Hand-over after the customer visit: a push-and-go toy robot figure

The customer sells small toys from shop counters to families with children from three years up. They want a robot that a child pushes along a table or hard floor and lets go. It then runs on by itself with its arms swinging. There is to be no battery, winding key or pull string.

The character is white with a round helmet, a drill for the right hand and a fist for the left. The trim is green first, with blue and red batches to follow from the same tools.

**Targets**
- 300,000 a year. This is a cheap product, and every gram and every second of assembly counts.
- With the arms hanging, no more than 105 mm wide, 70 mm deep and 135 mm high, to fit the counter tray. Under 100 g.
- After a push that leaves the hand at 0.5 m/s, it runs on for at least 0.8 m.
- The arms swing at least 10 degrees each way. A child who forces an arm forward or back must not break anything.
- It stays upright on a slope of 10 degrees.
- Hands and trim stay on under a 90 N pull (EN 71-1). The hands also take 67 N straight outward (ASTM F963) and a twist of 0.34 N m.
- A child leaning on it, about 100 N, must not crush it or bend an axle.

**The maker**
A plastic toy moulder with hand assembly. They want moulds that open straight, with slides only where nothing else works. There is to be no gluing and no adjusting on the line.

**Design reasoning**

**What a push has to store**

I assume 0.1 N of rolling and gear drag, to be measured. A run of 0.8 m then costs 0.08 J. A 100 g figure at 0.5 m/s carries only ½ × 0.1 × 0.5² = 0.0125 J and would stop after about 12 cm. The rest must come from a flywheel that the push spins up.

A spring motor would also store energy, but the child would have to pull it back first, and the brief asks for a push.

**Flywheel and gears under the hips**

The flywheel is five steel discs, 16 mm across and 1.2 mm thick, 9.4 g in all. Its inertia is ½ × 0.0094 × 0.008² = 3.0 × 10⁻⁷ kg m². On the wheel axle itself it would act like 2 g of extra mass. Geared up 20 to 1, it acts like 3.0 × 10⁻⁷ × 20² / 0.0122² = 0.81 kg and holds 0.10 J at 0.5 m/s. That gives about 1 m of running.

A single 20:1 stage with an 8-tooth pinion needs a 160-tooth wheel. At module 0.4 that is 64 mm across, on an axle only 12 mm above the floor. Two stages, 40:10 and 40:8, fold into a triangle of three shafts. The case clears the floor by 12 − 9.8 = 2.2 mm, so a larger disc would cost ground clearance.

At 0.5 m/s the axle turns at about 390 rpm and the flywheel at 7,800 rpm. Reaching that speed in a quarter of a second takes 0.81 × 2 = 1.6 N at the tyres, or 20 N mm at the axle and 1 N mm at the flywheel. I allow 70 N mm for a brisk push. That puts 70 / 8 = 9 N on the first pair of teeth, which are 3.2 mm wide. There is no clutch; too hard a push skids the tyres, unless the child also presses down. What the teeth then bear must still be worked out.

The gears on the axle and flywheel are acetal and the two-step gear between them is nylon, so unlike plastics run together. The bearings are plain greased holes in the polystyrene case and lid. The flywheel's are 3.8 mm deep.

**Arms that swing, and give way**

An eccentric on the drive axle itself would swing the arms once in 77 mm of travel, or 13 times a second at 1 m/s. A 12-tooth pinion on the axle gear drives a 38-tooth eccentric instead. The arms then swing once in 243 mm, about four times a second.

The eccentric's throw of 1.6 mm works a 60 mm rod and a 6.3 mm lever on a shaft across the shoulders. The nominal swing is asin(1.6 / 6.3) = 14.7 degrees each way. If all 0.86 mm of play in pin, strap, eye and shoulder seats is lost, 10.7 degrees remain.

With arms fixed to the shaft, 10 N on the fist at 46 mm would put 460 / 6.3 = 73 N on the rod. The ABS rod, 4 by 2.3 mm, buckles near 25 N. So each arm grips the shaft through a squeezed O-ring that slips. I estimate 45 N mm, or 7 N on the rod, and 14 N with both arms forced.

**A shoulder for 67 N outward**

An outward pull on the fist bends the shaft with 67 × 46 = 3,080 N mm. Solid acetal at the 6.5 mm sleeve would see over 100 MPa, well past yield. I mould the shaft round a 3 mm spring-steel wire. Even carrying the whole moment, the wire sees 3,080 / 2.65 = 1,160 MPa, which hard-drawn spring wire bears. A 9 mm head on the shaft, inside each arm, stops the arm from being pulled off.

The left upper arm is 9 mm across with only a small oval core. Below the shoulder collar it sees about 67 × 41 / 69 = 40 MPa, and ABS yields at about 42. The arm curves tightly there, and the curved-beam formula gives about 1.4 times as much on the inside of the bend, 56 MPa.

Each hand has a flat spigot in the cuff, with its eye on a hollow peg round the wrist screw. The 0.34 N m twist shears the fist's spigot with 17 MPa and the drill's with 12. Beside the fist's eye, 90 N gives 90 / (2 × 1.5 × 3.2) = 9 MPa, and perhaps three times that at the eye's edge.

**Where to split the figure**

Left and right shells would put a seam through the face and chest, and the shoulder shaft would have to be threaded into closed holes. Front and rear shells are widest at the seam, so both draw straight. The shaft simply drops into half-round seats. Legs and feet are part of the shells.

The shells are ABS with 1.25 mm walls, joined by a stepped lip and four screws from behind. The arms are ABS halves with 1.4 mm walls.

Painting the trim would add masking and handling to every figure. Visor, chest and belly panels, hands and wheels are separate mouldings, so a new colour is only a change of granulate. The panels' pegs pass through the front shell and are staked inside. On the visor's two pegs, 90 N gives 12 MPa, or 24 if one takes it all.

**Wheels, and a child's weight**

The drive wheels are polypropylene with stretched elastomer rings, 24.4 mm across when fitted. The 12 mm front wheels sit under the toes. All four are pressed on 2 mm steel axles.

Ribs in the rear shell rest on the drive axle beside the wheels, so a leaning child does not load the motor's bearings. With all 100 N on that axle, each side bends with 50 × 4.2 = 210 N mm. That is 267 MPa in 2 mm wire, and drawn C45 bears it. The front axle bends less.

**How 300,000 a year are made**

All plastic parts are injection moulded in tools that open along one direction. Only the hands need a slide, for the eye in the spigot. The drive axle and flywheel shaft are headed wire with a collar, which sets the position of the pressed gears and discs without a gauge. The discs are stamped. Bought parts are two 6 × 1 O-rings, six 2.3 × 8 tapping screws and two 2.3 × 10. There are no cables or boards.

**Assembly and service**

1. Build the gear train in its case, stake the lid and press on the wheels.
2. Stake the panels in the front shell, then lay the front axle in it.
3. Snap the motor under two hooks of the base plate. Pass the lever's key through the rod's eye and give it a quarter turn, which locks it.
4. Slide this chassis into the front shell. Its tongues shut the front axle in its slots.
5. Close the rear shell and drive four screws.
6. Lay each hand on its peg, close the arm round the shaft and drive two screws.

Screws open the body and arms. The staked motor is replaced whole.

**Check against the brief**

The model that follows still lacks three changes named below, the thicker upper arms, the longer throw and the stronger wire for the drive axle. All must be in it before it is released.

- Size: met, 94 × 63 × 120 mm against 105 × 70 × 135, also through the driven swing.
- Mass under 100 g: estimated at 70 to 80 g, to be weighed.
- Run of 0.8 m: about 1 m calculated, to be tested, since it rests on the assumed drag.
- Swing of 10 degrees: 14.7 nominal, and 10.7 with the linkage's play lost. To be tested, since the motor can also shift 0.15 mm up and down in the base plate, which could take the swing below 10. With that 0.3 mm lost too, asin(1.02 / 6.3) = 9.3 degrees remain, so the eccentric's throw must grow to 1.8 mm, which leaves asin(1.22 / 6.3) = 11.2.
- Forced arm: slips by design; the slip torque is to be tested.
- Slope of 10 degrees: with the weight about 45 mm up, it shifts 8 mm, and the rear tyres stand about 11 mm behind it. To be tested.
- 90 N pull on hands and trim, and the twist: the calculated stresses are below yield, to be tested.
- 67 N outward: missed as drawn, and the weakest point. I estimate that the left upper arm starts to yield at 67 × 42 / 56 = 50 N, on the inside of its bend. A thicker arm would cost the slim look. It must still grow from 9 to 11 mm across, with a core 2 mm wider so that the flanks get no thicker, because a snapped arm has sharp edges. The stress inside the bend then falls to about 1.5 × 67 × 41 / 123 = 34 MPa, to be tested. The right upper arm has the same section and sees 1.4 × 67 × 28 / 69 = 38 MPa, more if the drill is pulled near its tip, so it must grow too.
- 100 N lean: to be tested, above all on one corner. On one rear wheel alone, it bends the axle with 100 × 4.2 / 0.785 = 535 MPa, close to the yield of drawn C45, so a stronger wire must be specified.
- Straight-opening moulds, no glue, no adjusting: met, with slides for the two hands only.
- Trim colours from the same tools: met.
- Cheap, at 300,000 a year: not costed. That needs the number of mould cavities and the assembly time.

Two points stay open. One is the load on the gear teeth when a child presses down while pushing. The other is tipping. The swinging arms rock the body, and I estimate that a wheel could lift above 2 m/s, four times the launch speed. The longer throw lowers that to about 1.9 m/s. Whether the figure then tips must be settled before release.

design.py (build123d, millimetres) builds the pieces and their assembly, and ends with product, the parts list, where each made piece names the folder of its shop programs. Its other words: bodies: what moves as one, the first standing still; joins: how the copies of a body hold; joints: a tree, each at 0 in the pose drawn; loops: pins that close a linkage; couples: gears, screws, belts and cables; rolls: how it runs on the floor; order: each copy with the way it comes from, and how far; show: about six seconds of the product at work; set: formed after fitting; along: threaded on before the wire is fixed; carries: the load of its use; yearly: how many are made in a year; spec: the ratings, loads, sizes and flows of such a product; turn: leaves its place by turning; drives: what moves each axis; tolerances: datums, sizes and fits that matter, by piece. Part 1 of 2:

FILE: design.py
"""Push-and-go toy robot that moves its arms as it rolls."""

import math
from bisect import bisect
from functools import cache
from itertools import accumulate

from build123d import *


FRONT, REAR = -1, 1  # the robot faces -y, and its shells part at y = 0
LEFT, RIGHT = 1, -1  # the robot's own sides
REACH = 40  # longer than any half of the figure is deep
DRAFT, RIB_DRAFT = 1, 0.6
WALL, ARM_WALL, RIB = 1.25, 1.4, 1.2

# Bodies of the figure. A row: height, inner x, outer x, depth to the front, depth to the rear,
# fullness in front and behind (0.55 is an ellipse, 0.9 nearly square). Bodies on the centre line give half their width.
HEAD_Z, HEAD_W, HEAD_UP, HEAD_DOWN, HEAD_FRONT, HEAD_REAR, JAW = 100.5, 17.4, 18.7, 12.6, 17.8, 16.4, 0.17
TRUNK = [(0, 16, 16.5, 32, 0.8, 0.76), (5.5, 17, 22.3, 33.4, 0.8, 0.76), (14, 17, 21.9, 32.4, 0.8, 0.76),  # bumper
         (17.2, 17, 20.4, 31, 0.8, 0.76), (18.6, 17, 15, 30.3, 0.8, 0.76), (21, 16.5, 12, 28.8, 0.78, 0.76),
         (32, 15, 9.4, 20, 0.72, 0.72), (41, 14, 9.2, 14.8, 0.68, 0.68), (49, 13.8, 10.6, 11.8, 0.66, 0.66),  # between the legs
         (55, 14.4, 13.3, 11.2, 0.64, 0.66), (59, 15.4, 14.7, 11.9, 0.62, 0.66), (64, 17.6, 16.6, 13.2, 0.6, 0.66),  # waist
         (70, 19.2, 18.2, 14.2, 0.58, 0.66), (76, 19.4, 17.6, 14.4, 0.59, 0.66), (81, 18.8, 15, 13.2, 0.62, 0.66),  # chest
         (85, 17.6, 11.8, 11.2, 0.68, 0.66), (86.8, 14.8, 9.8, 9.2, 0.68, 0.64), (87.8, 11, 8.2, 7.6, 0.6, 0.6),
         (90, 9.8, 7.7, 7.1, 0.56, 0.56), (95, 9.6, 7.5, 7, 0.56, 0.56)]  # neck
YOKE_X = 21
YOKE = [(68, 14, 3, 3, 0.8, 0.8), (73.5, 20.3, 6, 6.5, 0.85, 0.85), (80, YOKE_X, 7.6, 8.5, 0.88, 0.88),
        (86, 20.8, 6, 7, 0.88, 0.88), (89.2, 20.2, 3.8, 4.4, 0.86, 0.86), (90.2, 18.5, 1.3, 1.4, 0.85, 0.85)]
PELVIS = [(36, 3.5, 7.5, 3, 0.7, 0.6), (37.4, 6.6, 11.2, 4, 0.74, 0.6), (41, 10.4, 12.9, 5, 0.75, 0.6),
          (47, 13.6, 14.3, 7, 0.74, 0.62), (52, 16, 15.2, 12.6, 0.71, 0.66), (54.6, 15.8, 15, 12.6, 0.69, 0.67),
          (56.2, 11.5, 10.5, 8.5, 0.64, 0.64)]
THIGH = [(30.8, 9.5, 23.5, 7.5, 11, 0.56, 0.66), (31.8, 7, 25.8, 10.8, 15, 0.55, 0.7), (34, 6.3, 26.2, 11.5, 15.4, 0.55, 0.7),
         (40, 6, 25.2, 12, 14.8, 0.55, 0.7), (45, 6.5, 23.5, 11, 13.2, 0.55, 0.68), (49.4, 7.5, 20.2, 8.6, 10, 0.55, 0.62),
         (52, 9, 14, 4.5, 5.5, 0.56, 0.56)]
LEG = [(0.8, 8.5, 31, 10, 30.6, 0.58, 0.88), (5, 7, 32.2, 13, 32, 0.58, 0.88), (10, 6, 32.4, 14.5, 31.4, 0.58, 0.86),
       (16, 6, 31.4, 15.4, 29, 0.57, 0.8), (21, 6.5, 29.4, 14.6, 24.6, 0.56, 0.74), (26, 7, 27.1, 12.3, 18.8, 0.56, 0.7),
       (31, 7.5, 25.2, 10.2, 14.2, 0.56, 0.68), (37, 8.5, 23, 8.5, 11, 0.56, 0.6)]
FOOT = [(1.8, 9.5, 27, 20.5, 5, 0.74, 0.6), (4.6, 7, 30.2, 27, 6, 0.77, 0.6), (9, 6, 31.2, 29.4, 7, 0.8, 0.6),
        (14, 6.3, 30.6, 28.6, 7, 0.8, 0.6), (17.4, 7.5, 29.3, 26, 6, 0.8, 0.6), (19.1, 9.5, 27.6, 20, 5, 0.78, 0.6),
        (20.2, 12, 24.5, 10, 4, 0.7, 0.6)]

# Stepped discs on the seam: x of the rim, height, radius, rise of the centre, lean, depth of the root
EAR = (17.8, HEAD_Z, 7.8, 2.6, 0, 5.6)
ANKLE = (32.4, 16.5, 7.8, 1.4, 13, 6)
KNEE = (26.9, 33.2, 4.6, 0.8, 0, 4)
FLANK = (17.3, 61, 3.6, 0.7, -24, 3)

# Relief, as half outlines (x, z) seen from the front
RELIEF = 0.6
CREST = [(2.8, 107.6), (5.4, 111), (7.4, 114), (9.4, 122)]
CUIRASS = [(6.6, 53.5), (7, 57.8), (11.5, 60.2), (16, 63.8), (24, 73), (24, 92)]
BELT = [(REACH, 53), (REACH, 54.6)]
CHIN = [(4.2, 90.2), (3.6, 92.4), (2.8, 93.3)]
SUNK = 0.3  # depth of the scoops and sunk panels
BUMPER_PANEL = [(3.8, 1), (5.6, 15.2)]
CROTCH_SEAM = [(0.4, 31), (0.4, 38)]
THIGH_PADS = [(44, 4.8, 6, 0.5), (44, 2.6, 4.2, 1)]  # height, half width, half length, rise
SHIN_PANEL = [(16, 17), (21.8, 16.3), (31.6, 12.9), (32.6, 8)]  # height, depth
SHIN_FACE, SHIN_EDGE, SHIN_BEVEL = 4.4, 7.7, 1.7
SHIN_FIELDS = [[(3.7, 22.4), (3.7, 31.2)], [(3.7, 19.2), (3.7, 21.2)]]
CALF_RIB, CALF_RIB_RISE = [(5.4, 19), (3.4, 30.2)], 0.5  # from the knee disc to the ankle disc, seen from the side
INSTEP_X = (13.2, 21.8)
INSTEP = [(20, 17.5), (19.5, 19.7), (18.1, 20), (17.7, 20.9), (16.4, 21.2), (15.9, 22.4), (11.5, 24), (11, 17.5)]  # depth, height
TOE_SCOOPS = [([(25.6, 9.5), (27.5, 6.5), (34, 6), (34, 13), (27.5, 12.2)], 17),  # outline, depth at which it ends
              ([(11.6, 9.5), (9.8, 12.2), (4, 13), (4, 6), (9.8, 6.5)], 23)]

# Coloured inserts; a half outline is a list of smooth runs, joined by straight lines
VISOR = [[(3.2, 93.6)], [(4.2, 92.6)], [(9.8, 92.6), (12.4, 96), (13.4, 100), (13.2, 103.6)], [(6.6, 106.6)], [(5.7, 105.6)]]
EYE_X, EYE_Z, EYE_D, EYE_LINE, EYE_RISE = 6, 99.3, 5.9, 0.7, 0.3
SHIELD = [[(2.8, 71), (4.4, 75.2), (8.4, 80), (14.8, 85)], [(14.6, 85.8)]]
BUTTON_Z, BUTTON_D, BUTTON_Y, BUTTON_BALL = 72, 9.8, -21.1, 7.4
BELLY = [[(1, 38.4), (4.7, 39.3), (7.7, 42), (9.5, 46.8), (10.8, 52.6)]]
BELLY_RIBS, BELLY_RIB_W, BELLY_RIB_RISE = [(48.6, 9.4), (45.8, 7.8), (43.2, 6.2)], 1.2, 0.35  # height, length
INSERT_T, INSERT_GAP = 1.1, 0.1
BED_WALL, BED_RIM = 1, 0.8  # the shell steps in behind the sunk inserts
PEG_D, PEG_HOLE, PEG_SEAT_D, STAKE_D, STAKE_H = 2.2, 2.4, 5.2, 4, 0.9
PEGS = {"visor": [(-EYE_X, -13.6, EYE_Z), (EYE_X, -13.6, EYE_Z)],  # x, y of the seat inside, z
        "shield": [(-3.4, -12.8, 79), (3.4, -12.8, 79), (0, -16, BUTTON_Z - 1)],
        "belly": [(-4, -11.8, 49), (4, -11.8, 49), (0, -10.4, 42.5)]}

# Seam, sole and screws
LIP_AT, LIP_H, LIP_PLAY = 0.68, 1, 0.12
SOLE_Z, SOLE_T, SOLE_DRAFT = 2.7, 1.3, 1.2
SCREW_D, SCREW_L, WRIST_SCREW_L, SCREW_HEAD_D, SCREW_HEAD_H = 2.3, 8, 10, 4.4, 1.9
PILOT_D, TIP_ROOM, BOSS_D, SCREW_HOLE, WELL_D, WELL_WALL, WELL_FLOOR = 1.8, 0.7, 4.6, 2.5, 4.9, 1, 1.6
BODY_SCREWS = [(0, -7.5, 109), (0, -7, 62), (-16, -1.6, 28.5), (16, -1.6, 28.5)]  # x, y of the joint, z

# Arms, measured from the shoulder axis. The armour's rows run along x: x, lowest z, highest z, half depth
SHOULDER_Z, HUB_X = 80, YOKE_X + 0.3
ARMOUR = [(HUB_X, -4.2, 4.2, 4.2), (21.7, -9.2, 7.6, 7.8), (23.2, -12.2, 10, 9.8), (25.6, -12.2, 11.3, 10.7),
          (28.2, -9.8, 11.8, 10.6), (30.8, -5, 11.4, 9.2), (32.7, 0, 10, 6.4), (33.6, 4.2, 7.6, 1.8)]
STRAPS = [(7.8, -0.6, 0.45), (5, 1.6, 0.9)]  # width, z of the rounded end, rise
STRAP_X, STRAP_LEAN = 26.4, 11
ARM_X = {LEFT: 38, RIGHT: 36.2}
ELBOW_Z, UPPER_ARM_R, UPPER_ARM_BEND, UPPER_ARM_SWEEP = -15, 4.5, 11.5, (-18, 75)
UPPER_ARM_CORE = (1.6, 3)  # half width and depth of the oval core; the thick flanks bear a sideways pull of 67 N on the hand
ELBOW_FUNNEL = [(1, -15.5), (9, -23.5), (9, -REACH)]  # the long left forearm's room opens as a cone under those flanks: radius, z
COLLAR_R, COLLAR_DEPTH, COLLAR_AT = 7.2, 4.5, {LEFT: 63, RIGHT: 58}
COLLAR_GROOVE = [(6.7, 1.1), (7.4, 0.7), (10, 0.6), (10, 1.6), (6.7, 1.5)]  # parts the left collar from the armour: radius, height
FOREARM = {LEFT: [(-40, 5.6), (-37, 5.8), (-35.6, 6.4), (-31, 8), (-25, 8.5), (-19.5, 7.6), (-16.4, 5.9), (-14.6, 2.8)],  # z, radius
           RIGHT: [(-29.5, 6.6), (-27, 7.8), (-24.5, 8.2), (-21.5, 7.9), (-18.5, 6.9), (-16.2, 5.3), (-15, 2.8)]}
WRIST_Z, WRIST_BEND, WRIST_GAP = {LEFT: -37, RIGHT: -24.5}, {LEFT: 12, RIGHT: 19}, 0.15
FOREARM_RIB = {LEFT: [(4.4, -35.2), (4.2, -31), (2, -27), (2, -17.5)], RIGHT: [(2.4, -26), (2.4, -20), (1.7, -17)]}
ELBOW_RING, WRIST_RING = (-16, 5.3, 0.8), (-35.2, 6.2, 0.7)  # z, radius, bead
ELBOW_DISC = (ARM_X[LEFT] + 8.9, -24.5, 3.6, 0.6, 0, 2)
ARM_POSE = {LEFT: -5, RIGHT: 4}  # forward of plumb
ARM_SCREW, ARM_PIN = (28.4, 0, 7), (25.4, -7.4)
PIN_D, PIN_L, PIN_BOSS_D, PIN_PLAY, SOCKET_DEPTH = 2.2, 3.2, {FRONT: 4.4, REAR: 3.4}, 0.2, 5.4  # locates the halves

# Wrists: a hand's flat spigot lies in a socket of the cuff, with its eye on a hollow peg round the wrist screw.
# A twist of 0.34 N m shears the fist's spigot with 17 MPa and the drill's with 12
TONGUE_W, TONGUE_T, TONGUE_PLAY, CUFF_T = {LEFT: 7.6, RIGHT: 10}, 3.2, 0.1, 1.8
EYE_UP, EYE_RIM, WRIST_PEG_D, WRIST_PEG_H = {LEFT: 5.4, RIGHT: 4.3}, 1.4, 4.2, 2.2
WRIST_SEAT = 4.8  # y of the screw's head

# Hands, measured down from the wrist
HAND_WALL = 1.4
DRILL = [(8.3, 0), (8.15, -7.4), (7.85, -7.7), (7.75, -10), (6.6, -10.8), (6.5, -15.7), (6.4, -18.3), (5.3, -18.9),
         (5, -22), (2.9, -23.3), (2.4, -26.2), (1.9, -26.6)]
DRILL_BORE = [(6.8, 0), (6.5, -8.8), (5.2, -9.8), (5, -17.2), (3.9, -17.9), (3.7, -21.2), (3, -21.8)]
LUG_X, LUG_W, LUG_L, CUFF_LUG_H = 9.9, 3.6, 7.2, 2.4
PLAQUE, PLAQUE_RISE = [(5.4, 0), (2.8, -6.8), (1.6, -6.8), (0.3, -3)], 0.5
FLUTES, FLUTE_W, FLUTE_R, FLUTE_Z = 20, 1.3, 7.1, (-10, -15.4)
# The fist is faceted and its fingers are grooves
FIST = [(0, 0, 9.8, 11, 2.6), (-2.4, 0, 11.4, 13.6, 2.2), (-9, 0, 11, 13.2, 2.1), (-12.6, -0.6, 7.6, 9, 1.5)]  # z, x, width, depth, corner
FIST_POCKET = (7.4, 8.6, 1.6, 11)  # width, depth, corner, length
FINGER_PITCH, FINGER_GROOVE, FIST_RELIEF = 2.4, 0.5, 0.6
THUMB = [(-3.4, 0), (1.6, 0), (0.8, -4.4), (-1.2, -6.4), (-3, -6.4)]  # down from the widest line
KNUCKLE_PLATE = [(3.8, 0), (3, -3), (0.6, -4.6)]

# Front wheels
FRONT_Y, FRONT_TRACK = -18, 32
FRONT_WHEEL_D, FRONT_WHEEL_W, FRONT_TREAD_R = 12, 3.2, 1.1

# Axles, shafts and hubs. A hub grips only on the crests of its own raised knurl, clears the wire and the knurls that it passes,
# and is pressed home against a collar or the floor of a blind bore
AXLE_D, AXLE_PLAY, AXLE_KNURL_D, AXLE_COLLAR_D = 2, 0.16, 2.3, 3.4
SHAFT_D, SHAFT_PLAY, SHAFT_KNURL_D, SHAFT_COLLAR_D = 1.5, 0.12, 1.7, 2.8
SHAFT_CHAMFER, SHAFT_COLLAR_T, KNURL_LEAD = 0.2, 0.6, 0.3
GEAR_PRESS, DISC_PRESS, WHEEL_PRESS = 0.08, 0.08, 0.08  # acetal, steel, PP; the wheels' knurls are drawn plain
HUB_UNDER = 0.07  # the bore of a moulded hub that drives may be this much under its size, and never over
HUB_D, HUB_FLOOR, WEB, END_PLAY = 4.4, 0.9, 1.2, 0.3

# Drive wheels and their traction rings
DRIVE_Y, REAR_TRACK = 12.7, 40
RIM_D, WHEEL_W, WHEEL_HUB_L, SPOKES = 20.4, 4, 5, 5
BEAD_D, BEAD_W = 21.6, 1.4
TYRE_D, TREAD_R, STRETCH, TYRE_ROOM = 24, 0.7, 0.025, 1

# Gear train, 20 to 1, and flywheel; each X is a face's place along the axle. Too hard a push skids the tyres
MODULE, PRESSURE_ANGLE, SHIFT, BACKLASH, ROOT_FLARE = 0.4, 20, 0.5, 0.12, 0.08
CLOSER = 0.1  # the shafts stand this much closer than the pitch circles, because the load parts them by their play
AXLE_TEETH, AXLE_TIP_D, AXLE_ROOT_D, AXLE_GEAR_X, AXLE_GEAR_W, AXLE_GEAR_WEB = 40, 16.5, 14.6, 2.4, 3.2, 1.8
STEP_TEETH, STEP_TIP_D, STEP_ROOT_D, STEP_X, STEP_W = 40, 16.4, 14.6, -0.2, 1.8
STEP_PINION_TEETH, STEP_PINION_TIP_D, STEP_PINION_ROOT_D, STEP_PINION_W = 10, 5.1, 3.2, 4.7
PINION_TEETH, PINION_TIP_D, PINION_ROOT_D, PINION_W, PINION_HUB_D, PINION_HUB_L = 8, 4.3, 2.52, 3.2, 5.8, 2.2
FLYWHEEL_D, FLYWHEEL_X, FLYWHEEL_AHEAD, DISCS, DISC_T = 16, -9.8, 11, 5, 1.2

# Motor case; its sockets, the gear pin and all teeth get a plastic-safe silicone grease before the lid goes on
CASE_X, LID_X, CASE_T, CASE_R = -10.9, 10.8, 1.1, 8.7
SOCKET_D, SOCKET_FLOOR, THRUST, AXLE_BOSS_L = 3.6, 0.9, 0.5, 1.8
JOURNAL_L, GEAR_PIN_SEAT, GEAR_PIN_PRESS = 3.8, 2.6, 0.01  # the gear pin's knurled end, drawn plain, is pressed to the floor of its socket
POST_W, POST_T = 3.2, 1.1
CASE_EAR_D, CASE_EAR_L, CASE_EAR_OUT = 4.6, 2.2, 1.8
CASE_PIN_D, CASE_PIN_PLAY, CASE_STAKE_D = 1.8, 0.12, 3.2

# Arm drive: a pinion on the axle gear turns the eccentric once in 240 mm of travel, and rod and lever rock the arms
# about 15 degrees each way, four times a second at 1 m/s
TAKE_OFF_TEETH, TAKE_OFF_TIP_D, TAKE_OFF_ROOT_D, TAKE_OFF_W = 12, 5.9, 4, 2.8
CRANK_TEETH, CRANK_TIP_D, CRANK_ROOT_D, CRANK_X, CRANK_W = 38, 15.7, 13.8, 6.4, 1.6
THROW, SHEAVE_D, SHEAVE_W = 1.6, 7, 2.6
ROD_T, ROD_W, ROD_RIM, LINK_PLAY, ROD_NOTCH_W = 2.3, 4, 1.2, 0.22, 8.4
LEVER, LEVER_DIP, LEVER_W, LEVER_T, LEVER_PIN_D = 6.3, 15, 4.4, 1.8, 2.6
KEY_W, KEY_REACH, KEY_T = 1.1, 2.2, 1  # the pin's key passes the rod's eye only a quarter turn from where it works

# Cross shaft, moulded round a wire, and its seats in the body and the arms. A sideways pull of 90 N on a hand
# bends the wire with 1220 MPa and the acetal with 35
JOURNAL_D, SEAT_D, SEAT_X, SEAT_PAD, CORE_WIRE_D, CORE_WIRE_X = 7.5, 7.8, 17.6, 6.5, 3, 31.2
SLEEVE_D, COLLAR_D, COLLAR_T, SHAFT_HEAD_D, SHAFT_HEAD_T = 6.5, 9.2, 1.2, 9, 1
ARM_SEAT_D, GRIP_X, SHAFT_END_X = 7.7, 24.3, 30
RING_D, RING_CORD, RING_SQUEEZE, RING_GROOVE_W, RING_X = 6, 1, 0.2, 1.3, 26.6  # groove for ORING 6x1, on which an arm slips when forced
RING_MOUTH, RING_MOUTH_DEPTH = 8.6, 1.8  # each arm half's seat flares at the seam, so that it cannot nip the ring

# Base plate and the ribs that hold the motor
PLATE_X, PLATE_Y, PLATE_CORNER = 25.6, (-11.4, 25), 2.5
PLATE_T, PLATE_RIM_Z, PLATE_PLAY = 1.2, 7, 0.2
REAR_TONGUE_X, TONGUE_REACH, PLATE_TONGUE_W = 15, 3, 2.6
SIDE_RIB_H, CRADLE_X, MOTOR_RIB_X, MOTOR_PLAY = 3, (-8, 6), -5, 0.15
HOOK_Y, HOOK_Z, HOOK_W, HOOK_T, LEDGE, LEDGE_RAMP = 7, 15.6, 4, 1.1, 1.1, 2  # two hooks snap over ledges on the motor's sides
DRIVE_RIB_X, DRIVE_RIB_PAST = 15.8, 2  # the body rests on the drive axle beside each wheel

# What follows from them
DRIVE_Z, FRONT_Z = TYRE_D / 2, FRONT_WHEEL_D / 2
FIRST_STAGE = MODULE * (AXLE_TEETH + STEP_PINION_TEETH) / 2 - CLOSER
SECOND_STAGE = MODULE * (STEP_TEETH + PINION_TEETH) / 2 - CLOSER
STEP_BACK = (FIRST_STAGE**2 - SECOND_STAGE**2 + FLYWHEEL_AHEAD**2) / (2 * FLYWHEEL_AHEAD)
AXLE_AT, STEP_AT, FLY_AT = Vector(0, 0), Vector(-STEP_BACK, math.sqrt(FIRST_STAGE**2 - STEP_BACK**2)), Vector(-FLYWHEEL_AHEAD, 0)
CASE_EARS = [at + Vector(CASE_R + CASE_T + CASE_EAR_OUT, 0).rotate(Axis.Z, way) for at, way in ((AXLE_AT, -10), (STEP_AT, 150), (FLY_AT, 190))]
MOTOR = Plane(origin=(0, DRIVE_Y, DRIVE_Z), x_dir=(0, 1, 0), z_dir=(1, 0, 0))
LEVER_AT = Vector(-DRIVE_Y, SHOULDER_Z - DRIVE_Z) + Vector(-LEVER, 0).rotate(Axis.Z, LEVER_DIP)
CRANK_ANGLE = math.degrees(math.atan2(LEVER_AT.Y - STEP_AT.Y, LEVER_AT.X - STEP_AT.X)) - 90  # mid stroke
SHEAVE_AT = STEP_AT + Vector(THROW, 0).rotate(Axis.Z, CRANK_ANGLE)
ROD_L, ROD_X = (LEVER_AT - SHEAVE_AT).length, CRANK_X + CRANK_W + (SHEAVE_W - ROD_T) / 2
LEVER_X, LEVER_PIN_L = ROD_X - END_PLAY - LEVER_T, ROD_T + 2 * END_PLAY + KEY_T
DISC_BORE, PINION_X = SHAFT_KNURL_D - DISC_PRESS, FLYWHEEL_X + DISCS * DISC_T + SHAFT_COLLAR_T
RING_GROOVE_D, OUTER_SEAT_X = ARM_SEAT_D - 2 * RING_CORD * (1 - RING_SQUEEZE), GRIP_X + SHAFT_HEAD_T + 2 * END_PLAY
CASE_FACE, LID_FACE = CASE_X + THRUST, AXLE_GEAR_X + AXLE_GEAR_W + TAKE_OFF_W + END_PLAY
SHAFT_X, SHAFT_END = CASE_FACE - JOURNAL_L + END_PLAY, LID_FACE + JOURNAL_L - END_PLAY
GEAR_PIN_X, GEAR_PIN_END = CASE_FACE - GEAR_PIN_SEAT, LID_X + GEAR_PIN_SEAT - END_PLAY
DRIVE_AXLE_L, FRONT_AXLE_L = REAR_TRACK + WHEEL_W - 2 * HUB_FLOOR, FRONT_TRACK + FRONT_WHEEL_W - 2 * HUB_FLOOR
MOTOR_SIDES = {-1: CASE_X - CASE_T - MOTOR_PLAY, 1: LID_X + CASE_T + MOTOR_PLAY}
FITTED_TYRE_D = math.sqrt(TYRE_D**2 + RIM_D**2 - (RIM_D * (1 - STRETCH)) ** 2)
AXLE_RIB_X = (FRONT_TRACK - FRONT_WHEEL_W - RIB) / 2 - 0.45
ALONG_X = Plane(origin=(0, 0, 0), x_dir=(0, 0, 1), z_dir=(-1, 0, 0))


# ---- Sculpting tools ----

def spaced(rows, count):
    """Rows at even steps along smooth curves through the given ones."""
    steps = [math.hypot(b[0] - a[0], max(abs(v - u) for u, v in zip(a[1:5], b[1:5]))) for a, b in zip(rows, rows[1:])]
    run = [0, *accumulate(steps)]
    rates = [[(v - u) / h for u, v in zip(a, b)] for a, b, h in zip(rows, rows[1:], steps)]
    slopes = [rates[0], *([math.copysign(min(abs(p * k + q * h) / (h + k), 2.5 * abs(p), 2.5 * abs(q)), p) if p * q > 0 else 0
                           for p, q in zip(a, b)] for a, b, h, k in zip(rates, rates[1:], steps, steps[1:])), rates[-1]]
    out = []
    for s in (run[-1] * i / (count - 1) for i in range(count)):
        k = min(bisect(run, s), len(steps)) - 1
        t, h = (s - run[k]) / steps[k], steps[k]
        out.append([(1 + 2 * t) * (1 - t) ** 2 * a + t * (1 - t) ** 2 * h * p + t * t * (3 - 2 * t) * b + t * t * (t - 1) * h * q
                    for a, b, p, q in zip(rows[k], rows[k + 1], slopes[k], slopes[k + 1])])
    return out


def grown(rows, by):
    """The rows of a body whose surface lies `by` further out; negative for the room inside a wall."""
    fine, way, out = spaced(rows, 800), math.copysign(1, by), []
    heights = [row[0] for row in fine]
    first, last = heights[0] - 0.9 * by, heights[-1] + 0.9 * by
    for z in (first + (last - first) * (1 - math.cos(math.pi * i / 200)) / 2 for i in range(201)):
        near = [(row, math.sqrt(by**2 - (row[0] - z) ** 2)) for row in fine if abs(row[0] - z) < abs(by)]
        sizes = [s * way * max(s * way * row[i] + d for row, d in near) for i, s in ((1, -1), (2, 1), (3, 1), (4, 1))]
        if min(sizes[1] - sizes[0], 2 * sizes[2], 2 * sizes[3]) > 1.5 and (by > 0 or first - 0.1 * by <= z <= last + 0.1 * by):
            out.append([z, *sizes, *fine[min(bisect(heights, z), len(fine) - 1)][5:]])
    return out


def ring(z, x0, x1, front, rear, full_front, full_rear, jaw=0):
    """A section that is widest on the seam, so that both halves draw."""

    def point(step):
        quarter, t = divmod(step % 24 / 6, 1)
        x, y, k = ((x0, -front, full_front + jaw), (x1, -front, full_front), (x1, rear, full_rear), (x0, rear, full_rear))[int(quarter)]
        t = 1 - t if quarter % 2 else t
        across, deep = (1 - t) ** 2 * (1 + 2 * t) + 3 * k * t * t * (1 - t), t * t * (3 - 2 * t) + 3 * k * t * (1 - t) ** 2
        return Vector((x0 + x1) / 2 * (1 - across) + x * across, y * deep, z)

    def arc(first, last):
        ways = [(point(first + 0.01) - point(first)) * 100, (point(last) - point(last - 0.01)) * 100]
        return Edge.make_spline([point(i) for i in range(first, last + 1)], ways, parameters=list(range(last - first + 1)), scale=False)

    return Wire([arc(-2, 14), arc(14, 17), arc(17, 22)])


def form(rows, by=0, count=20):
    """A smooth body through rows."""
    rows = [(r[0], -r[1], *r[1:]) if len(r) == 6 else r for r in rows]
    rows = spaced(grown(rows, by) if by else rows, count)
    # A short straight run of close sections at each end keeps the loft from curling there
    start, end = ([[u + (v - u) * i / 12 for u, v in zip(a, b)] for i in range(9)] for a, b in (rows[:2], rows[:-3:-1]))
    return Solid.make_loft([ring(*row) for row in start + rows[1:-1] + end[::-1]])


def pair(shape):
    return [shape, shape.mirror(Plane.YZ)]


def whole(half, x=0):
    """A symmetric outline from its half."""
    return [(x + u, z) for u, z in half] + [(x - u, z) for u, z in reversed(half)]


def flat(points, corner=0):
    with BuildSketch() as sketch:
        Polygon(*points, align=None)
        if corner:
            fillet(sketch.vertices(), corner)
    return sketch.face()


def drawn(face, side, draft=0, start=0, end=REACH):
    """A front-view outline drawn out from the seam toward one side."""
    face = Plane.XZ.offset(-side * start) * face
    if face.normal_at().Y * side < 0:
        face = -face
    way = Vector(0, side * (end - start), 0)
    return Solid.extrude_taper(face, way, draft) if draft else Solid.extrude(face, way)


def half_space(side):
    return Solid.make_box(200, 100, 300, Plane((-100, -100 * (side == FRONT), -100)))


def turned(profile, plane):
    """A profile of (radius, height) points turned about the plane's normal."""
    closed = [(0, profile[0][1]), *(p for p in profile if p[0]), (0, profile[-1][1])]
    face = Face(Wire.make_polygon([(r, 0, h) for r, h in closed])).rotate(Axis.Z, 37)
    return Solid.revolve(face, 360, Axis.Z).moved(plane.location)


def along_y(x, y, z, side):
    return Plane(origin=(x, y, z), x_dir=(1, 0, 0), z_dir=(0, side, 0))


def post(x, y, z, d, side, length=REACH):
    """A boss that grows from its end face toward the wall."""
    return turned([(d / 2, 0), (d / 2 + length * math.tan(math.radians(RIB_DRAFT)), length)], along_y(x, y, z, side))


def rib(x, low, high, end, side):
    """An upright rib that grows from its end at y = end toward the wall."""
    tip = [(x - RIB / 2, low), (x + RIB / 2, low), (x + RIB / 2, high), (x - RIB / 2, high)]
    return drawn(flat(tip), side, -RIB_DRAFT, side * end)


def disc(x, z, radius, rise, lean, root, by=0):
    """A stepped disc with a domed centre, its axis on the seam."""
    r, inner = radius + by, 0.74 * radius + by
    edge = min(0.8, radius / 7)
    with BuildPart() as part:
        with BuildSketch(Plane.XZ.rotated((0, 0, 37))):
            with BuildLine():
                Polyline((0, by + rise), (0, -root), (r + 0.2, -root), (r, by - edge))
                RadiusArc((r, by - edge), (r - edge, by), -edge * 1.1)
                Polyline((r - edge, by), (inner, by + 0.1), (inner - 0.1 * rise, by + 0.45 * rise))
                TangentArc((0, by + rise), (inner - 0.1 * rise, by + 0.45 * rise), tangent=(1, -0.06))
            make_face()
        revolve(axis=Axis.Z)
    return part.solid().moved(Location((x, 0, z), (0, 90 - lean, 0)))


# ---- The figure ----

def trunk(by=0):
    return form(TRUNK, by, 56)


def head(by=0):
    rows = []
    for t in map(math.radians, range(-72, 73, 12)):
        c = math.cos(t)
        rows.append((HEAD_W * math.sin(t), HEAD_Z - HEAD_DOWN * c**0.7, HEAD_Z + HEAD_UP * c**1.05,
                     HEAD_FRONT * c**0.95, HEAD_REAR * c**0.95, 0.6, 0.57, JAW * c**3))
    return form(rows, by).moved(ALONG_X.location)


def shin_panel(by=0):
    sections = []
    for z, depth in SHIN_PANEL:
        half = [(SHIN_EDGE + by + 0.6, 2), (SHIN_EDGE + by, SHIN_BEVEL - depth - by), (SHIN_FACE + by / 3, -depth - by)]
        sections.append(Wire.make_polygon([(x, y, z + by * (z > SHIN_PANEL[1][0])) for x, y in whole(half)]))
    return Solid.make_loft(sections, ruled=True)


@cache
def figure(by=0):
    """All hollow bodies of the figure as one, with the surface `by` further out."""
    with BuildPart() as part:
        for body in (trunk(by), form(PELVIS, by), form(YOKE, by), head(by), shin_panel(by)):
            add(body)
        # Inside, thigh and shin run into each other without the knee's step
        legs = [form(LEG[:-1] + THIGH[2:], by, 28)] if by else [form(THIGH), form(LEG)]
        for body in (*legs, form(FOOT, by), disc(*EAR, by), disc(*ANKLE, by)):
            add(pair(body))
    return part.solid()


def under_sole(up=0):
    """What lies under the sole, which rises from the seam for draft."""
    rise = 2 * REACH * math.tan(math.radians(SOLE_DRAFT))
    edge = [(-2 * REACH, SOLE_Z + up + rise), (0, SOLE_Z + up), (2 * REACH, SOLE_Z + up + rise), (2 * REACH, -9), (-2 * REACH, -9)]
    return Solid.extrude(Plane.YZ.offset(-REACH) * flat(edge), (2 * REACH, 0, 0))


def insert_outline(name, inset=0):
    runs = {"visor": VISOR, "shield": SHIELD, "belly": BELLY}[name]
    runs = runs + [[(-x, z) for x, z in reversed(run)] for run in reversed(runs)]
    with BuildSketch() as sketch:
        with BuildLine():
            for run, after in zip(runs, runs[1:] + runs[:1]):
                if len(run) > 1:
                    Spline(*run)
                Line(run[-1], after[0])
        make_face()
        if name == "shield":
            with Locations((0, BUTTON_Z)):
                Circle(BUTTON_D / 2)
        if inset:
            offset(amount=-inset)
    return Face(Wire([Edge.make_spline([edge @ (i / 12) for i in range(13)]) if edge.geom_type == GeomType.OFFSET else edge for edge in sketch.edges()]))


def insert_bed(name, up=0):
    """The surface that an insert lies on, or one `up` above it."""
    return {"visor": lambda: head(up - RELIEF), "shield": lambda: trunk(up), "belly": lambda: form(PELVIS, up - RELIEF)}[name]()


@cache
def skin():
    """The whole outside, with the relief that runs over the seam."""
    pads = [form(THIGH, rise) & Solid.extrude(Plane.YZ.offset(THIGH[-1][2] + 3) * Face(Wire.make_ellipse(w, h, Plane((0, z, 0)))), (REACH, 0, 0))
            for z, w, h, rise in THIGH_PADS]
    calf = form(LEG, CALF_RIB_RISE) & Solid.extrude(Plane.YZ.offset(LEG[-1][2]) * flat(whole(CALF_RIB)), (REACH, 0, 0))
    with BuildPart() as part:
        add(figure())
        for detail in (*pads, calf, disc(*KNEE), disc(*FLANK)):
            add(pair(detail))
        add(under_sole(), mode=Mode.SUBTRACT)
    return part.solid()


def outside(side):
    """One half of the skin with its own relief."""
    crest = head(RELIEF) & drawn(flat(whole(CREST), 0.8), side, DRAFT)
    cuirass = trunk(RELIEF) & drawn(flat(whole(CUIRASS), 2), side, DRAFT)
    if side == FRONT:
        cuirass -= drawn(insert_outline("shield"), FRONT, start=2)
    with BuildPart() as part:
        add(skin() & half_space(side))
        add([crest, cuirass])
        add(form(PELVIS, RELIEF / 2) & drawn(flat(whole(BELT)), side, DRAFT, end=REACH / 2))
        if side == FRONT:
            steps = Solid.extrude(Plane.YZ * flat([(-y, z) for y, z in INSTEP]), (REACH, 0, 0))
            instep = steps & drawn(flat([(INSTEP_X[0], 10), (INSTEP_X[1], 10), (INSTEP_X[1], 30), (INSTEP_X[0], 30)]), FRONT, DRAFT)
            chin = head(RELIEF / 2) & drawn(flat(whole(CHIN)), FRONT, start=9)
            add([*pair(instep), chin, trunk(RELIEF / 2) & drawn(flat(whole(CROTCH_SEAM)), FRONT, start=3)])
            for outline, end in TOE_SCOOPS:
                add(pair(drawn(flat(outline, 1), FRONT, -DRAFT, end) - form(FOOT, -SUNK)), mode=Mode.SUBTRACT)
            panels = [drawn(flat(whole(field), 0.4), FRONT, start=9) - shin_panel(-SUNK) - trunk(RELIEF / 4) for field in SHIN_FIELDS]
            panels.append(drawn(flat(whole(BUMPER_PANEL), 0.8), FRONT, start=14) - trunk(-SUNK))
            beds = [drawn(insert_outline(name), FRONT, start=7.6) - insert_bed(name) for name in ("visor", "belly")]
            add([*panels, *beds], mode=Mode.SUBTRACT)
    return part.solid()


# ---- Body shells and inserts ----

def seam_outline(inset):
    """The figure's outline on the seam, `inset` inside the skin and above the sole's wall."""
    cut = figure(-inset) & Face.make_rect(200, 200, Plane.XZ.shift_origin((0, 0, PLATE_RIM_Z + 100)))
    return max(cut.faces(), key=lambda face: face.area)


def shaft_seat(d, side, length):
    """A half-round seat for a shaft, open toward the other half."""
    with BuildPart() as part:
        with BuildSketch(Plane.YZ):
            SlotCenterToCenter(2 * d, d)
        extrude(amount=length, both=True)
    return part.solid().moved(Location((0, -side * d, 0)))


def plate_outline(out=0):
    """The base plate seen from above; its sides are drafted from the seam like the opening that takes it."""
    (front, rear), lean = PLATE_Y, math.tan(math.radians(DRAFT))
    half = [(PLATE_X + front * lean + out, front - out), (PLATE_X + out, 0), (PLATE_X - rear * lean + out, rear + out)]
    with BuildSketch() as sketch:
        Polygon(*whole(half), align=None)
        fillet(sketch.vertices().filter_by(lambda v: abs(v.Y) > 1), PLATE_CORNER + out)
    return sketch.face()


def motor_outline(radius):
    """The motor's case seen from the side: three lobes round the three shafts."""
    with BuildSketch() as sketch:
        Polygon(FLY_AT, AXLE_AT, STEP_AT, align=None)
        offset(amount=radius)
    return sketch.face()


def motor_room(x0=-REACH, x1=REACH):
    return Solid.extrude(MOTOR.offset(x0) * motor_outline(CASE_R + CASE_T + MOTOR_PLAY), (x1 - x0, 0, 0))


def slotted_rib(x, end, bottom, side):
    """A rib on the sole with a slot that takes the front axle or a tongue of the base plate."""
    slot = Solid.make_box(REACH, REACH, AXLE_D + AXLE_PLAY, Plane((0, bottom - REACH * (side == REAR), FRONT_Z - (AXLE_D + AXLE_PLAY) / 2)))
    return rib(x, SOLE_Z, FRONT_Z + 2 * AXLE_D, end, side) - slot


def screw_boss(x, y, z):
    return post(x, y, z, BOSS_D, FRONT)


def pilot_hole(x, y, z, grip=SCREW_L - WELL_FLOOR):
    r = PILOT_D / 2
    return turned([(r + 0.3, -TONGUE_T), (r + 0.3, -0.1), (r, 0.3), (r - 0.06, grip + TIP_ROOM)], along_y(x, y, z, FRONT))


def screw_well(x, y, z):
    return post(x, y, z, WELL_D + 2 * WELL_WALL, REAR)


def well_hole(x, y, z):
    wide = WELL_D / 2 + REACH * math.tan(math.radians(RIB_DRAFT))
    return turned([(SCREW_HOLE / 2, -2), (SCREW_HOLE / 2, WELL_FLOOR), (WELL_D / 2, WELL_FLOOR), (wide, WELL_FLOOR + REACH)], along_y(x, y, z, REAR))


@cache
def body_room():
    return figure(-WALL) - under_sole(SOLE_T)


def hollow_half(side, fittings):
    """One half of the figure as a shell, with the fittings that stand inside it."""
    low, high = SHOULDER_Z - SEAT_PAD, SHOULDER_Z + SEAT_PAD - 0.7
    pad = flat([(SEAT_X, low), (REACH, low), (REACH, high), (SEAT_X, high)])
    with BuildPart() as room:
        add(body_room())
        add(pair(drawn(pad, side, -DRAFT, -1)), mode=Mode.SUBTRACT)
        add(fittings, mode=Mode.SUBTRACT)
    return outside(side) - room.part


def axle_relief():
    """Clears the front axle where the bumper's wall meets the feet."""
    return shaft_seat(AXLE_D + 2 * AXLE_PLAY, FRONT, AXLE_RIB_X - 1.5).moved(Location((0, FRONT_Y, FRONT_Z)))


def sole_opening():
    return Solid.extrude(plate_outline(PLATE_PLAY), (0, 0, FRONT_Z - AXLE_D / 2 - AXLE_PLAY))


def wheel_slot():
    inner, outer = (FRONT_TRACK - FRONT_WHEEL_W) / 2 - 0.3, (FRONT_TRACK + FRONT_WHEEL_W) / 2 + 0.5
    nose, tail = FRONT_Y - FRONT_WHEEL_D / 2 - 0.4, PLATE_Y[0] + 1
    return Solid.extrude(flat([(inner, nose), (outer, nose), (outer + 0.3, tail), (inner - 0.15, tail)]), (0, 0, FRONT_Z - 0.5))


@cache
def make_front_shell():
    fittings = [screw_boss(*screw) for screw in BODY_SCREWS]
    fittings += [post(*peg, PEG_SEAT_D, FRONT, 6) for pegs in PEGS.values() for peg in pegs]
    fittings += pair(slotted_rib(AXLE_RIB_X, PLATE_Y[0] - PLATE_PLAY - 0.3, FRONT_Y - (AXLE_D + AXLE_PLAY) / 2, FRONT))
    fittings += [rib(MOTOR_RIB_X, DRIVE_Z + 3, DRIVE_Z + 10, -0.5, FRONT) - motor_room()]  # holds the motor down
    fittings += [drawn(insert_outline(name, -BED_RIM), FRONT, start=start) - insert_bed(name, -BED_WALL) for name, start in (("visor", 7), ("belly", 9))]
    with BuildPart() as part:
        add(hollow_half(FRONT, fittings))
        # Stepped lip
        rim = part.faces().filter_by(Plane.XZ).filter_by_position(Axis.Y, -0.01, 0.01).sort_by(SortBy.AREA)[-1]
        extrude((rim & seam_outline(LIP_AT)).faces(), amount=LIP_H, dir=(0, 1, 0))
        add([sole_opening(), axle_relief(), *pair(wheel_slot()), shaft_seat(SEAT_D, FRONT, REACH).moved(Location((0, 0, SHOULDER_Z))) - between_seats()], mode=Mode.SUBTRACT)
        add([pilot_hole(*screw) for screw in BODY_SCREWS], mode=Mode.SUBTRACT)
        add([turned([(PEG_HOLE / 2, -1), (PEG_HOLE / 2 + 0.1, 10)], along_y(*peg, FRONT)) for pegs in PEGS.values() for peg in pegs], mode=Mode.SUBTRACT)
    return part.part


def between_seats():
    return Solid.make_box(2 * SEAT_X - 4, 200, 200, Plane((2 - SEAT_X, -100, 0)))


@cache
def make_rear_shell():
    wells = [screw_well(*screw) for screw in BODY_SCREWS]
    fittings = wells + pair(slotted_rib(REAR_TONGUE_X, PLATE_Y[1] + PLATE_PLAY + 0.3, PLATE_Y[1] + TONGUE_REACH + PLATE_PLAY, REAR))
    fittings += [rib(MOTOR_RIB_X, DRIVE_Z + 3, DRIVE_Z + STEP_AT.Y + CASE_R + 4.5, DRIVE_Y + STEP_AT.X + 0.5, REAR) - motor_room()]  # holds the motor down
    fittings += pair(rib(DRIVE_RIB_X, DRIVE_Z + (AXLE_D + AXLE_PLAY) / 2, BODY_SCREWS[-1][2], DRIVE_Y - DRIVE_RIB_PAST, REAR))
    with BuildPart() as part:
        add(hollow_half(REAR, fittings))
        # Rebate for the front shell's lip
        extrude(seam_outline(LIP_AT - LIP_PLAY).moved(Location((0, -1, 0))), amount=1 + LIP_H + LIP_PLAY, dir=(0, 1, 0), mode=Mode.SUBTRACT)
        # The wells reach on into the front shell
        add([well & Solid.make_box(200, REACH, 200, Plane((-100, LIP_H + LIP_PLAY - REACH, 0))) for well in wells])
        add([sole_opening(), shaft_seat(SEAT_D, REAR, REACH).moved(Location((0, 0, SHOULDER_Z))) - between_seats()], mode=Mode.SUBTRACT)
        add([well_hole(*screw) for screw in BODY_SCREWS], mode=Mode.SUBTRACT)
    return part.part


def stud_end(d, head_d, staked):
    """The profile of a stud's end: staked to a flat head, or as moulded with the same volume."""
    r, wide, narrow = d / 2, head_d / 2, head_d / 2 - 0.4
    volume = STAKE_H * (wide**2 + wide * narrow + narrow**2) / 3
    return [(narrow, -STAKE_H), (wide, 0), (r, 0)] if staked else [(r - 0.05, -volume / (r - 0.025) ** 2), (r, 0)]


def peg(x, y, z, staked):
    """An insert's peg through the front shell."""
    return turned([*stud_end(PEG_D, STAKE_D, staked), (PEG_D / 2 + 0.1, 10)], along_y(x, y, z, FRONT))


def insert(name, staked, relief):
    """A coloured panel that follows the skin, with pegs behind it; relief: the solids that stand out from it."""
    window = drawn(insert_outline(name, INSERT_GAP), FRONT, start=3)
    with BuildPart() as behind:
        add(insert_bed(name, INSERT_GAP))
        add([peg(*at, staked) for at in PEGS[name]], mode=Mode.SUBTRACT)
    with BuildPart() as part:
        add(window & insert_bed(name, INSERT_GAP + INSERT_T))
        for shape in relief:
            add(shape)
        add(behind.part, mode=Mode.SUBTRACT)
    return part.part


@cache
def make_visor(staked=True):
    with BuildSketch() as eyes:
        with Locations((-EYE_X, EYE_Z), (EYE_X, EYE_Z)):
            Circle(EYE_D / 2)
            Circle(EYE_D / 2 - EYE_LINE, mode=Mode.SUBTRACT)
    crown = insert_bed("visor", INSERT_GAP + INSERT_T + EYE_RISE)
    return insert("visor", staked, [crown & drawn(eye, FRONT, start=15) for eye in eyes.faces()])


@cache
def make_chest_insert(staked=True):
    ball = Solid.make_sphere(BUTTON_BALL).moved(Location((0, BUTTON_Y + BUTTON_BALL, BUTTON_Z)))
    with BuildSketch() as marks:
        with Locations((0, BUTTON_Z)):
            Circle(BUTTON_D / 2 + 1.6)
            Circle(BUTTON_D / 2 + 0.8, mode=Mode.SUBTRACT)
            Rectangle(BUTTON_D - 2.4, REACH, align=(Align.CENTER, Align.MIN), mode=Mode.INTERSECT)
    brow = insert_bed("shield", INSERT_GAP + INSERT_T + EYE_RISE) & drawn(marks.face(), FRONT, start=15)
    button = ball & turned([(BUTTON_D / 2 - 3 * INSERT_GAP, 0), (BUTTON_D / 2 - 3 * INSERT_GAP, 10)], along_y(0, BUTTON_Y + 5, BUTTON_Z, FRONT))
    return insert("shield", staked, [button, brow])


@cache
def make_belly_insert(staked=True):
    with BuildSketch() as ribs:
        for z, length in BELLY_RIBS:
            with Locations((0, z)):
                SlotOverall(length, BELLY_RIB_W)
    crown = insert_bed("belly", INSERT_GAP + INSERT_T + BELLY_RIB_RISE)
    return insert("belly", staked, [crown & drawn(bar, FRONT, start=12) for bar in ribs.faces()])


# ---- Arms and hands; an arm is drawn as a left one about the shoulder axis, and mirrored for the right ----

def armour(by=0):
    rows = [(-x, low, high, depth, depth, 0.56, 0.56) for x, low, high, depth in reversed(ARMOUR)]
    return form(rows, by).moved(ALONG_X.location)


def forearm(hand, by=0):
    return form([(z, ARM_X[hand] - r, ARM_X[hand] + r, r, r, 0.553, 0.553) for z, r in FOREARM[hand]], by, 14)


def elbow_plane(hand, angle):
    """A plane across the curved upper arm, `angle` up from the elbow; its normal points toward the shoulder."""
    out = Vector(1, 0, 0).rotate(Axis.Y, -angle)
    return Plane(origin=Vector(ARM_X[hand] - UPPER_ARM_BEND, 0, ELBOW_Z) + out * UPPER_ARM_BEND, x_dir=out, z_dir=out.rotate(Axis.Y, -90))


def wrist(hand):
    """Where a hand sits on its arm."""
    return Location((ARM_X[hand], 0, WRIST_Z[hand]), (-WRIST_BEND[hand], 0, 0))


def upper_arm(hand, section):
    """A section swept along the upper arm's curve."""
    first, last = UPPER_ARM_SWEEP
    return Solid.revolve(Face(section).moved(elbow_plane(hand, first).location), last - first, Axis((ARM_X[hand] - UPPER_ARM_BEND, 0, ELBOW_Z), (0, -1, 0)))


@cache
def arm_body(hand, by=0):
    collar = [(COLLAR_R - 2.4 + by, -0.9 - by), (COLLAR_R - 0.7 + by, -0.6 - by), (COLLAR_R + by, 0.2 - by), (COLLAR_R + by, COLLAR_DEPTH)]
    with BuildPart() as part:
        add(armour(by))
        add(turned(collar, elbow_plane(hand, COLLAR_AT[hand])))
        add(upper_arm(hand, Wire.make_circle(UPPER_ARM_R + by).rotate(Axis.Z, 37)))
        add(forearm(hand, by))
    return part.solid()


def collar_groove(hand):
    section = Face(Wire.make_polygon([(r, 0, h) for r, h in COLLAR_GROOVE])).rotate(Axis.Z, 37)
    return Solid.revolve(section, 360, Axis.Z).moved(elbow_plane(hand, COLLAR_AT[hand]).location)


def beaded_ring(z, radius, bead):
    with BuildPart() as part:
        Cylinder(radius + bead, 2 * bead, rotation=(0, 0, 37))
        fillet(part.edges().filter_by(GeomType.CIRCLE), 0.9 * bead)
    return part.solid().moved(Location((ARM_X[LEFT], 0, z)))


def on_hand(hand):
    """The hand's own frame on its arm."""
    return wrist(hand) * Location((0, 0, -WRIST_GAP))


def wrist_eye(hand):
    """Where the wrist screw crosses the middle of the hand's spigot."""
    return (on_hand(hand) * Location((0, 0, EYE_UP[hand]))).position


def wrist_screw(hand):
    eye = wrist_eye(hand)
    return eye.X, WRIST_SEAT - WELL_FLOOR, eye.Z


def peg_span(hand):
    """Lowest and highest point of the wrist peg in the hand's frame; it is oval, because the screw passes askew by the wrist's bend."""
    bend = math.radians(WRIST_BEND[hand])
    foot, r = EYE_UP[hand] - TONGUE_T / 2 * math.tan(bend), WRIST_PEG_D / 2 / math.cos(bend)
    return foot - r, foot + r + WRIST_PEG_H * math.tan(bend)


def oval(low, high, width, x=0):
    with BuildSketch() as sketch:
        with Locations((x, (low + high) / 2)):
            SlotOverall(high - low, width, rotation=90)
    return sketch.face()


def wrist_peg(hand):
    """It draws with the arm half, and takes the hand along the hand's own y."""
    (low, high), lead = peg_span(hand), 0.12
    rise = WRIST_PEG_H * math.tan(math.radians(WRIST_BEND[hand]))
    foot = Plane.XZ.offset(TONGUE_T / 2) * oval(low, high, WRIST_PEG_D)
    tip = Plane.XZ.offset(TONGUE_T / 2 - WRIST_PEG_H) * oval(low + rise + lead, high - lead / 2, WRIST_PEG_D - 2 * lead)
    return Solid.make_loft([foot.outer_wire(), tip.outer_wire()], ruled=True).moved(on_hand(hand))


def wrist_boss(hand, side):
    """The boss or the well of the wrist screw, which ends on the hand's spigot."""
    eye = wrist_eye(hand)
    past = Solid.make_box(30, 30, 30).moved(on_hand(hand) * Location((-15, side * TONGUE_T / 2 - 30 * (side == REAR), -10)))
    if side == FRONT:
        return drawn(oval(eye.Z - BOSS_D / 2, eye.Z + BOSS_D / 2 + 0.7, BOSS_D, eye.X), FRONT, -RIB_DRAFT, -3) - past
    return screw_well(eye.X, eye.Y - 3, eye.Z).rotate(Axis(eye, (0, 1, 0)), 180) - past


def cuff_wall(hand, side):
    """Shuts the wrist round the hand's spigot; in the rear half its inner face leans with the draft, not with the wrist."""
    lean = -WRIST_BEND[hand] if side == FRONT else DRAFT
    return Solid.make_box(24, 24, 12, Plane((-12, -12, CUFF_T - 12))).moved(Location(wrist(hand).position, (lean, 0, 0)))


def wrist_socket(hand, side):
    """The spigot's room in the cuff, open toward the other half."""
    wide, top = TONGUE_W[hand] / 2 + TONGUE_PLAY, CUFF_T + 2
    return drawn(flat(whole([(wide, -1), (wide, top)])), -side, 0, -TONGUE_T / 2, 4).moved(on_hand(hand))


def ring_mouth(side):
    """Flares the outer seat at the seam, where the friction ring lies."""
    half = [(-side, RING_MOUTH / 2 + 0.1), (0, RING_MOUTH / 2), (side * RING_MOUTH_DEPTH, ARM_SEAT_D / 2 - 0.55)]
    face = Plane.YZ.offset(OUTER_SEAT_X - END_PLAY) * flat(half + [(y, -z) for y, z in reversed(half)])
    return Solid.extrude(face, (RING_X + RING_CORD - OUTER_SEAT_X + END_PLAY, 0, 0))

def arm_half(hand, side):
    x, eye, boss, screw_z = ARM_X[hand], wrist_eye(hand), wrist_boss(hand, side), ARM_SCREW[2]
    # The two seats of the cross shaft, tied together through the screw's boss; the outer one runs down into the collar
    seats = [(HUB_X - 1, -SEAT_PAD), (GRIP_X, -SEAT_PAD), (GRIP_X, screw_z - 1.4), (OUTER_SEAT_X, screw_z - 1.4), (OUTER_SEAT_X, -2 * SEAT_PAD),
             (SHAFT_END_X, -2 * SEAT_PAD), (SHAFT_END_X, screw_z + 0.4), (HUB_X - 1, screw_z + 0.4)]
    fittings = [drawn(flat(seats), side, -RIB_DRAFT, -1), boss, cuff_wall(hand, side), post(ARM_PIN[0], 0, ARM_PIN[1], PIN_BOSS_D[side], side),
                screw_boss(*ARM_SCREW) if side == FRONT else screw_well(*ARM_SCREW)]
    with BuildPart() as room:
        add(armour(-ARM_WALL))
        add(upper_arm(hand, Wire.make_ellipse(*reversed(UPPER_ARM_CORE)).rotate(Axis.Z, 90)))
        add(forearm(hand, -ARM_WALL) & turned(ELBOW_FUNNEL, Plane((x, 0, 0))) if hand == LEFT else forearm(hand, -ARM_WALL))
        for fitting in fittings:
            add(fitting, mode=Mode.SUBTRACT)
    with BuildPart() as part:
        add(arm_body(hand))
        if hand == LEFT:
            add([beaded_ring(*ELBOW_RING), beaded_ring(*WRIST_RING), disc(*ELBOW_DISC), disc(*ELBOW_DISC).mirror(Plane.YZ.offset(x))])
        else:
            add(lugs(0, CUFF_LUG_H).moved(wrist(hand)))
        add(half_space(-side) - boss, mode=Mode.SUBTRACT)
        for width, end, rise in STRAPS:
            with BuildSketch(mode=Mode.PRIVATE) as strap:
                with Locations(Location((STRAP_X, 0), -STRAP_LEAN) * Location((0, end + REACH / 2))):
                    SlotOverall(REACH, width, rotation=90)
            add(armour(rise) & drawn(strap.face(), side, DRAFT))
        if side == FRONT or hand == LEFT:
            add(forearm(hand, RELIEF) & drawn(flat(whole(FOREARM_RIB[hand], x), 0.6), side, start=2))
        add(room.part, mode=Mode.SUBTRACT)
        if hand == LEFT:
            add(collar_groove(hand), mode=Mode.SUBTRACT)
        add([Solid.make_box(30, 30, 20, Plane((-15, -15, -20))).moved(wrist(hand)), wrist_socket(hand, side)], mode=Mode.SUBTRACT)
        # Seats for the cross shaft, and room for its wire's end
        add([shaft_seat(ARM_SEAT_D, side, SHAFT_END_X + END_PLAY), shaft_seat(CORE_WIRE_D + 2 * END_PLAY, side, CORE_WIRE_X + 2 * END_PLAY), ring_mouth(side)], mode=Mode.SUBTRACT)
        pin = along_y(ARM_PIN[0], 0, ARM_PIN[1], FRONT)
        if side == FRONT:
            r, face = (PIN_D + PIN_PLAY) / 2, eye.Y - TONGUE_T / 2 / math.cos(math.radians(WRIST_BEND[hand]))
            add(wrist_peg(hand))
            add(turned([(r + 0.3, -0.1), (r, 0.3), (r - 0.05, SOCKET_DEPTH)], pin), mode=Mode.SUBTRACT)
            add([pilot_hole(*ARM_SCREW), pilot_hole(eye.X, face, eye.Z, WRIST_SCREW_L - WRIST_SEAT + face)], mode=Mode.SUBTRACT)
        else:
            add([well_hole(*ARM_SCREW), well_hole(*wrist_screw(hand))], mode=Mode.SUBTRACT)
            add(turned([(PIN_D / 2, -1), (PIN_D / 2, PIN_L - 0.3), (PIN_D / 2 - 0.3, PIN_L)], pin))
    return part.part if hand == LEFT else part.part.mirror(Plane.YZ)


@cache
def make_left_arm_front():
    return arm_half(LEFT, FRONT)


@cache
def make_left_arm_rear():
    return arm_half(LEFT, REAR)


@cache
def make_right_arm_front():
    return arm_half(RIGHT, FRONT)


@cache
def make_right_arm_rear():
    return arm_half(RIGHT, REAR)


def lugs(low, high):
    """The two lugs that run from the right cuff down the drill's sides."""
    corner = [(LUG_X, LUG_W / 5), (LUG_X - 0.4, LUG_W / 2 - 0.5), (LUG_X - 3, LUG_W / 2 + 0.2)]
    face = flat(whole([(x, -y) for x, y in reversed(corner)] + corner))
    if low < 0:
        return Solid.extrude_taper(face if face.normal_at().Z < 0 else -face, (0, 0, low), DRAFT)
    return Solid.extrude(face.moved(Location((0, 0, -1))), (0, 0, high + 1))


def tongue(hand, root):
    """A hand's spigot, on a web from the depth `root`: square where it lies in the cuff, and round about its eye."""
    wide, lean = TONGUE_W[hand] / 2, math.tan(math.radians(RIB_DRAFT))
    r = WRIST_PEG_D / 2 + TONGUE_PLAY + EYE_RIM
    up, flank = peg_span(hand)[1] - WRIST_PEG_D / 2, (wide + r) / 2
    with BuildPart() as part:
        with BuildSketch(Plane.XZ):
            Polygon(*whole([(REACH, root), (REACH, 0), (wide, 0), (wide - 0.03, CUFF_T + 0.4), (flank + 0.01, up)]), align=None)
            with Locations((0, up)):
                Ellipse(flank, r)
        extrude(amount=REACH, both=True)
        with BuildSketch(Plane.YZ):
            # Its tip is bevelled, to clear the forearm's wall
            Polygon(*whole([(TONGUE_T / 2 - root * lean, root), (TONGUE_T / 2 - (up + r - 1) * lean, up + r - 1), (TONGUE_T / 2 - 0.9, up + r + 0.2)]), align=None)
        extrude(amount=REACH, both=True, mode=Mode.INTERSECT)
    return part.solid()


def tongue_eye(hand):
    low, high = peg_span(hand)
    return oval(low - TONGUE_PLAY, high + TONGUE_PLAY, WRIST_PEG_D + 2 * TONGUE_PLAY)


def hand_core(hand, pocket, root):
    """A hand's pocket less the web in it, its spigot, and the spigot's eye."""
    web, wide = tongue(hand, root), TONGUE_W[hand] + 1
    above = Solid.make_box(wide, REACH, REACH, Plane((-wide / 2, -REACH / 2, 0)))
    return pocket - web, web & above, drawn(tongue_eye(hand), REAR, 0, -TONGUE_T, TONGUE_T)


@cache
def make_drill():
    pocket, top, eye = hand_core(RIGHT, turned(DRILL_BORE, Plane.XY), DRILL[-1][1])
    with BuildPart() as part:
        add(turned(DRILL, Plane.XY))
        add(lugs(-LUG_L, 0))
        # Notched plaques, front and back
        collar = turned([(DRILL[0][0] + PLAQUE_RISE, 0), (DRILL[1][0] + PLAQUE_RISE, DRILL[1][1])], Plane.XY)
        add(collar & Solid.extrude(Plane.XZ.offset(-REACH / 2) * flat(whole(PLAQUE)), (0, -REACH, 0)))
        # Flutes
        with BuildSketch(Plane.XY.offset(FLUTE_Z[0])):
            with PolarLocations(FLUTE_R - FLUTE_W / 2, FLUTES, start_angle=180 / FLUTES):
                Circle(FLUTE_W / 2)
        extrude(amount=FLUTE_Z[0] - FLUTE_Z[1], dir=(0, 0, -1), taper=DRAFT)
        add(pocket, mode=Mode.SUBTRACT)
        add(top)
        add(eye, mode=Mode.SUBTRACT)
    return part.part


def fist_pocket(by=0):
    width, depth, corner, length = FIST_POCKET
    with BuildPart() as part:
        with BuildSketch():
            RectangleRounded(width + 2 * by, depth + 2 * by, corner + by)
        extrude(amount=-length - by, taper=5)
    return part.solid()


@cache
def make_fist():
    pocket, top, eye = hand_core(LEFT, fist_pocket(), FIST[-1][0])
    with BuildPart() as part:
        for z, x, width, depth, corner in FIST:
            with BuildSketch(Plane.XY.offset(z)) as level:
                with Locations((x, 0)):
                    Rectangle(width, depth)
                chamfer(level.vertices(), corner)
        loft(ruled=True)
        # Thumb in front, plate on the back of the hand, grooves between the fingers
        widest, _, width, depth, _ = FIST[1]
        lean = Location((0, 0, widest + 0.2), (DRAFT, 0, 0))
        extrude(lean * (Plane.XZ.offset(depth / 2 + FIST_RELIEF) * flat(THUMB)), 2, dir=(0, 1, 0))
        lean = Location((0, 0, widest + 0.2), (0, DRAFT, 0))
        extrude(lean * (Plane.YZ.offset(width / 2 + FIST_RELIEF) * flat(whole(KNUCKLE_PLATE))), 2, dir=(-1, 0, 0))
        knuckles = flat([(x - w / 2, z) for z, x, w, _, _ in FIST[1:]] + [(x + w / 2, z) for z, x, w, _, _ in FIST[:0:-1]])
        fingers = flat([(-REACH, widest - 1), (0, widest - 1), (0, FIST[2][0] + 1), (REACH, FIST[2][0] + 1), (REACH, -REACH), (-REACH, -REACH)])
        for y in (-FINGER_PITCH, 0, FINGER_PITCH):
            flanks = [Plane.XZ.offset(-y - way * FINGER_GROOVE * 1.2) * knuckles.outer_wire().offset_2d(by, Kind.INTERSECTION)
                      for way, by in ((-1, 0.1), (0, -FINGER_GROOVE), (1, 0.1))]
            band = Solid.extrude(Plane.XZ.offset(-y - FINGER_GROOVE * 1.1) * fingers, (0, -2.2 * FINGER_GROOVE, 0))
            add(band - Solid.make_loft(flanks, ruled=True), mode=Mode.SUBTRACT)
        add(pocket, mode=Mode.SUBTRACT)
        add(top)
        add(eye, mode=Mode.SUBTRACT)
    return part.part


# ---- Flywheel motor and running gear; round pieces are drawn along z ----

def bearing(a, b):
    return math.degrees(math.atan2(b.Y - a.Y, b.X - a.X))
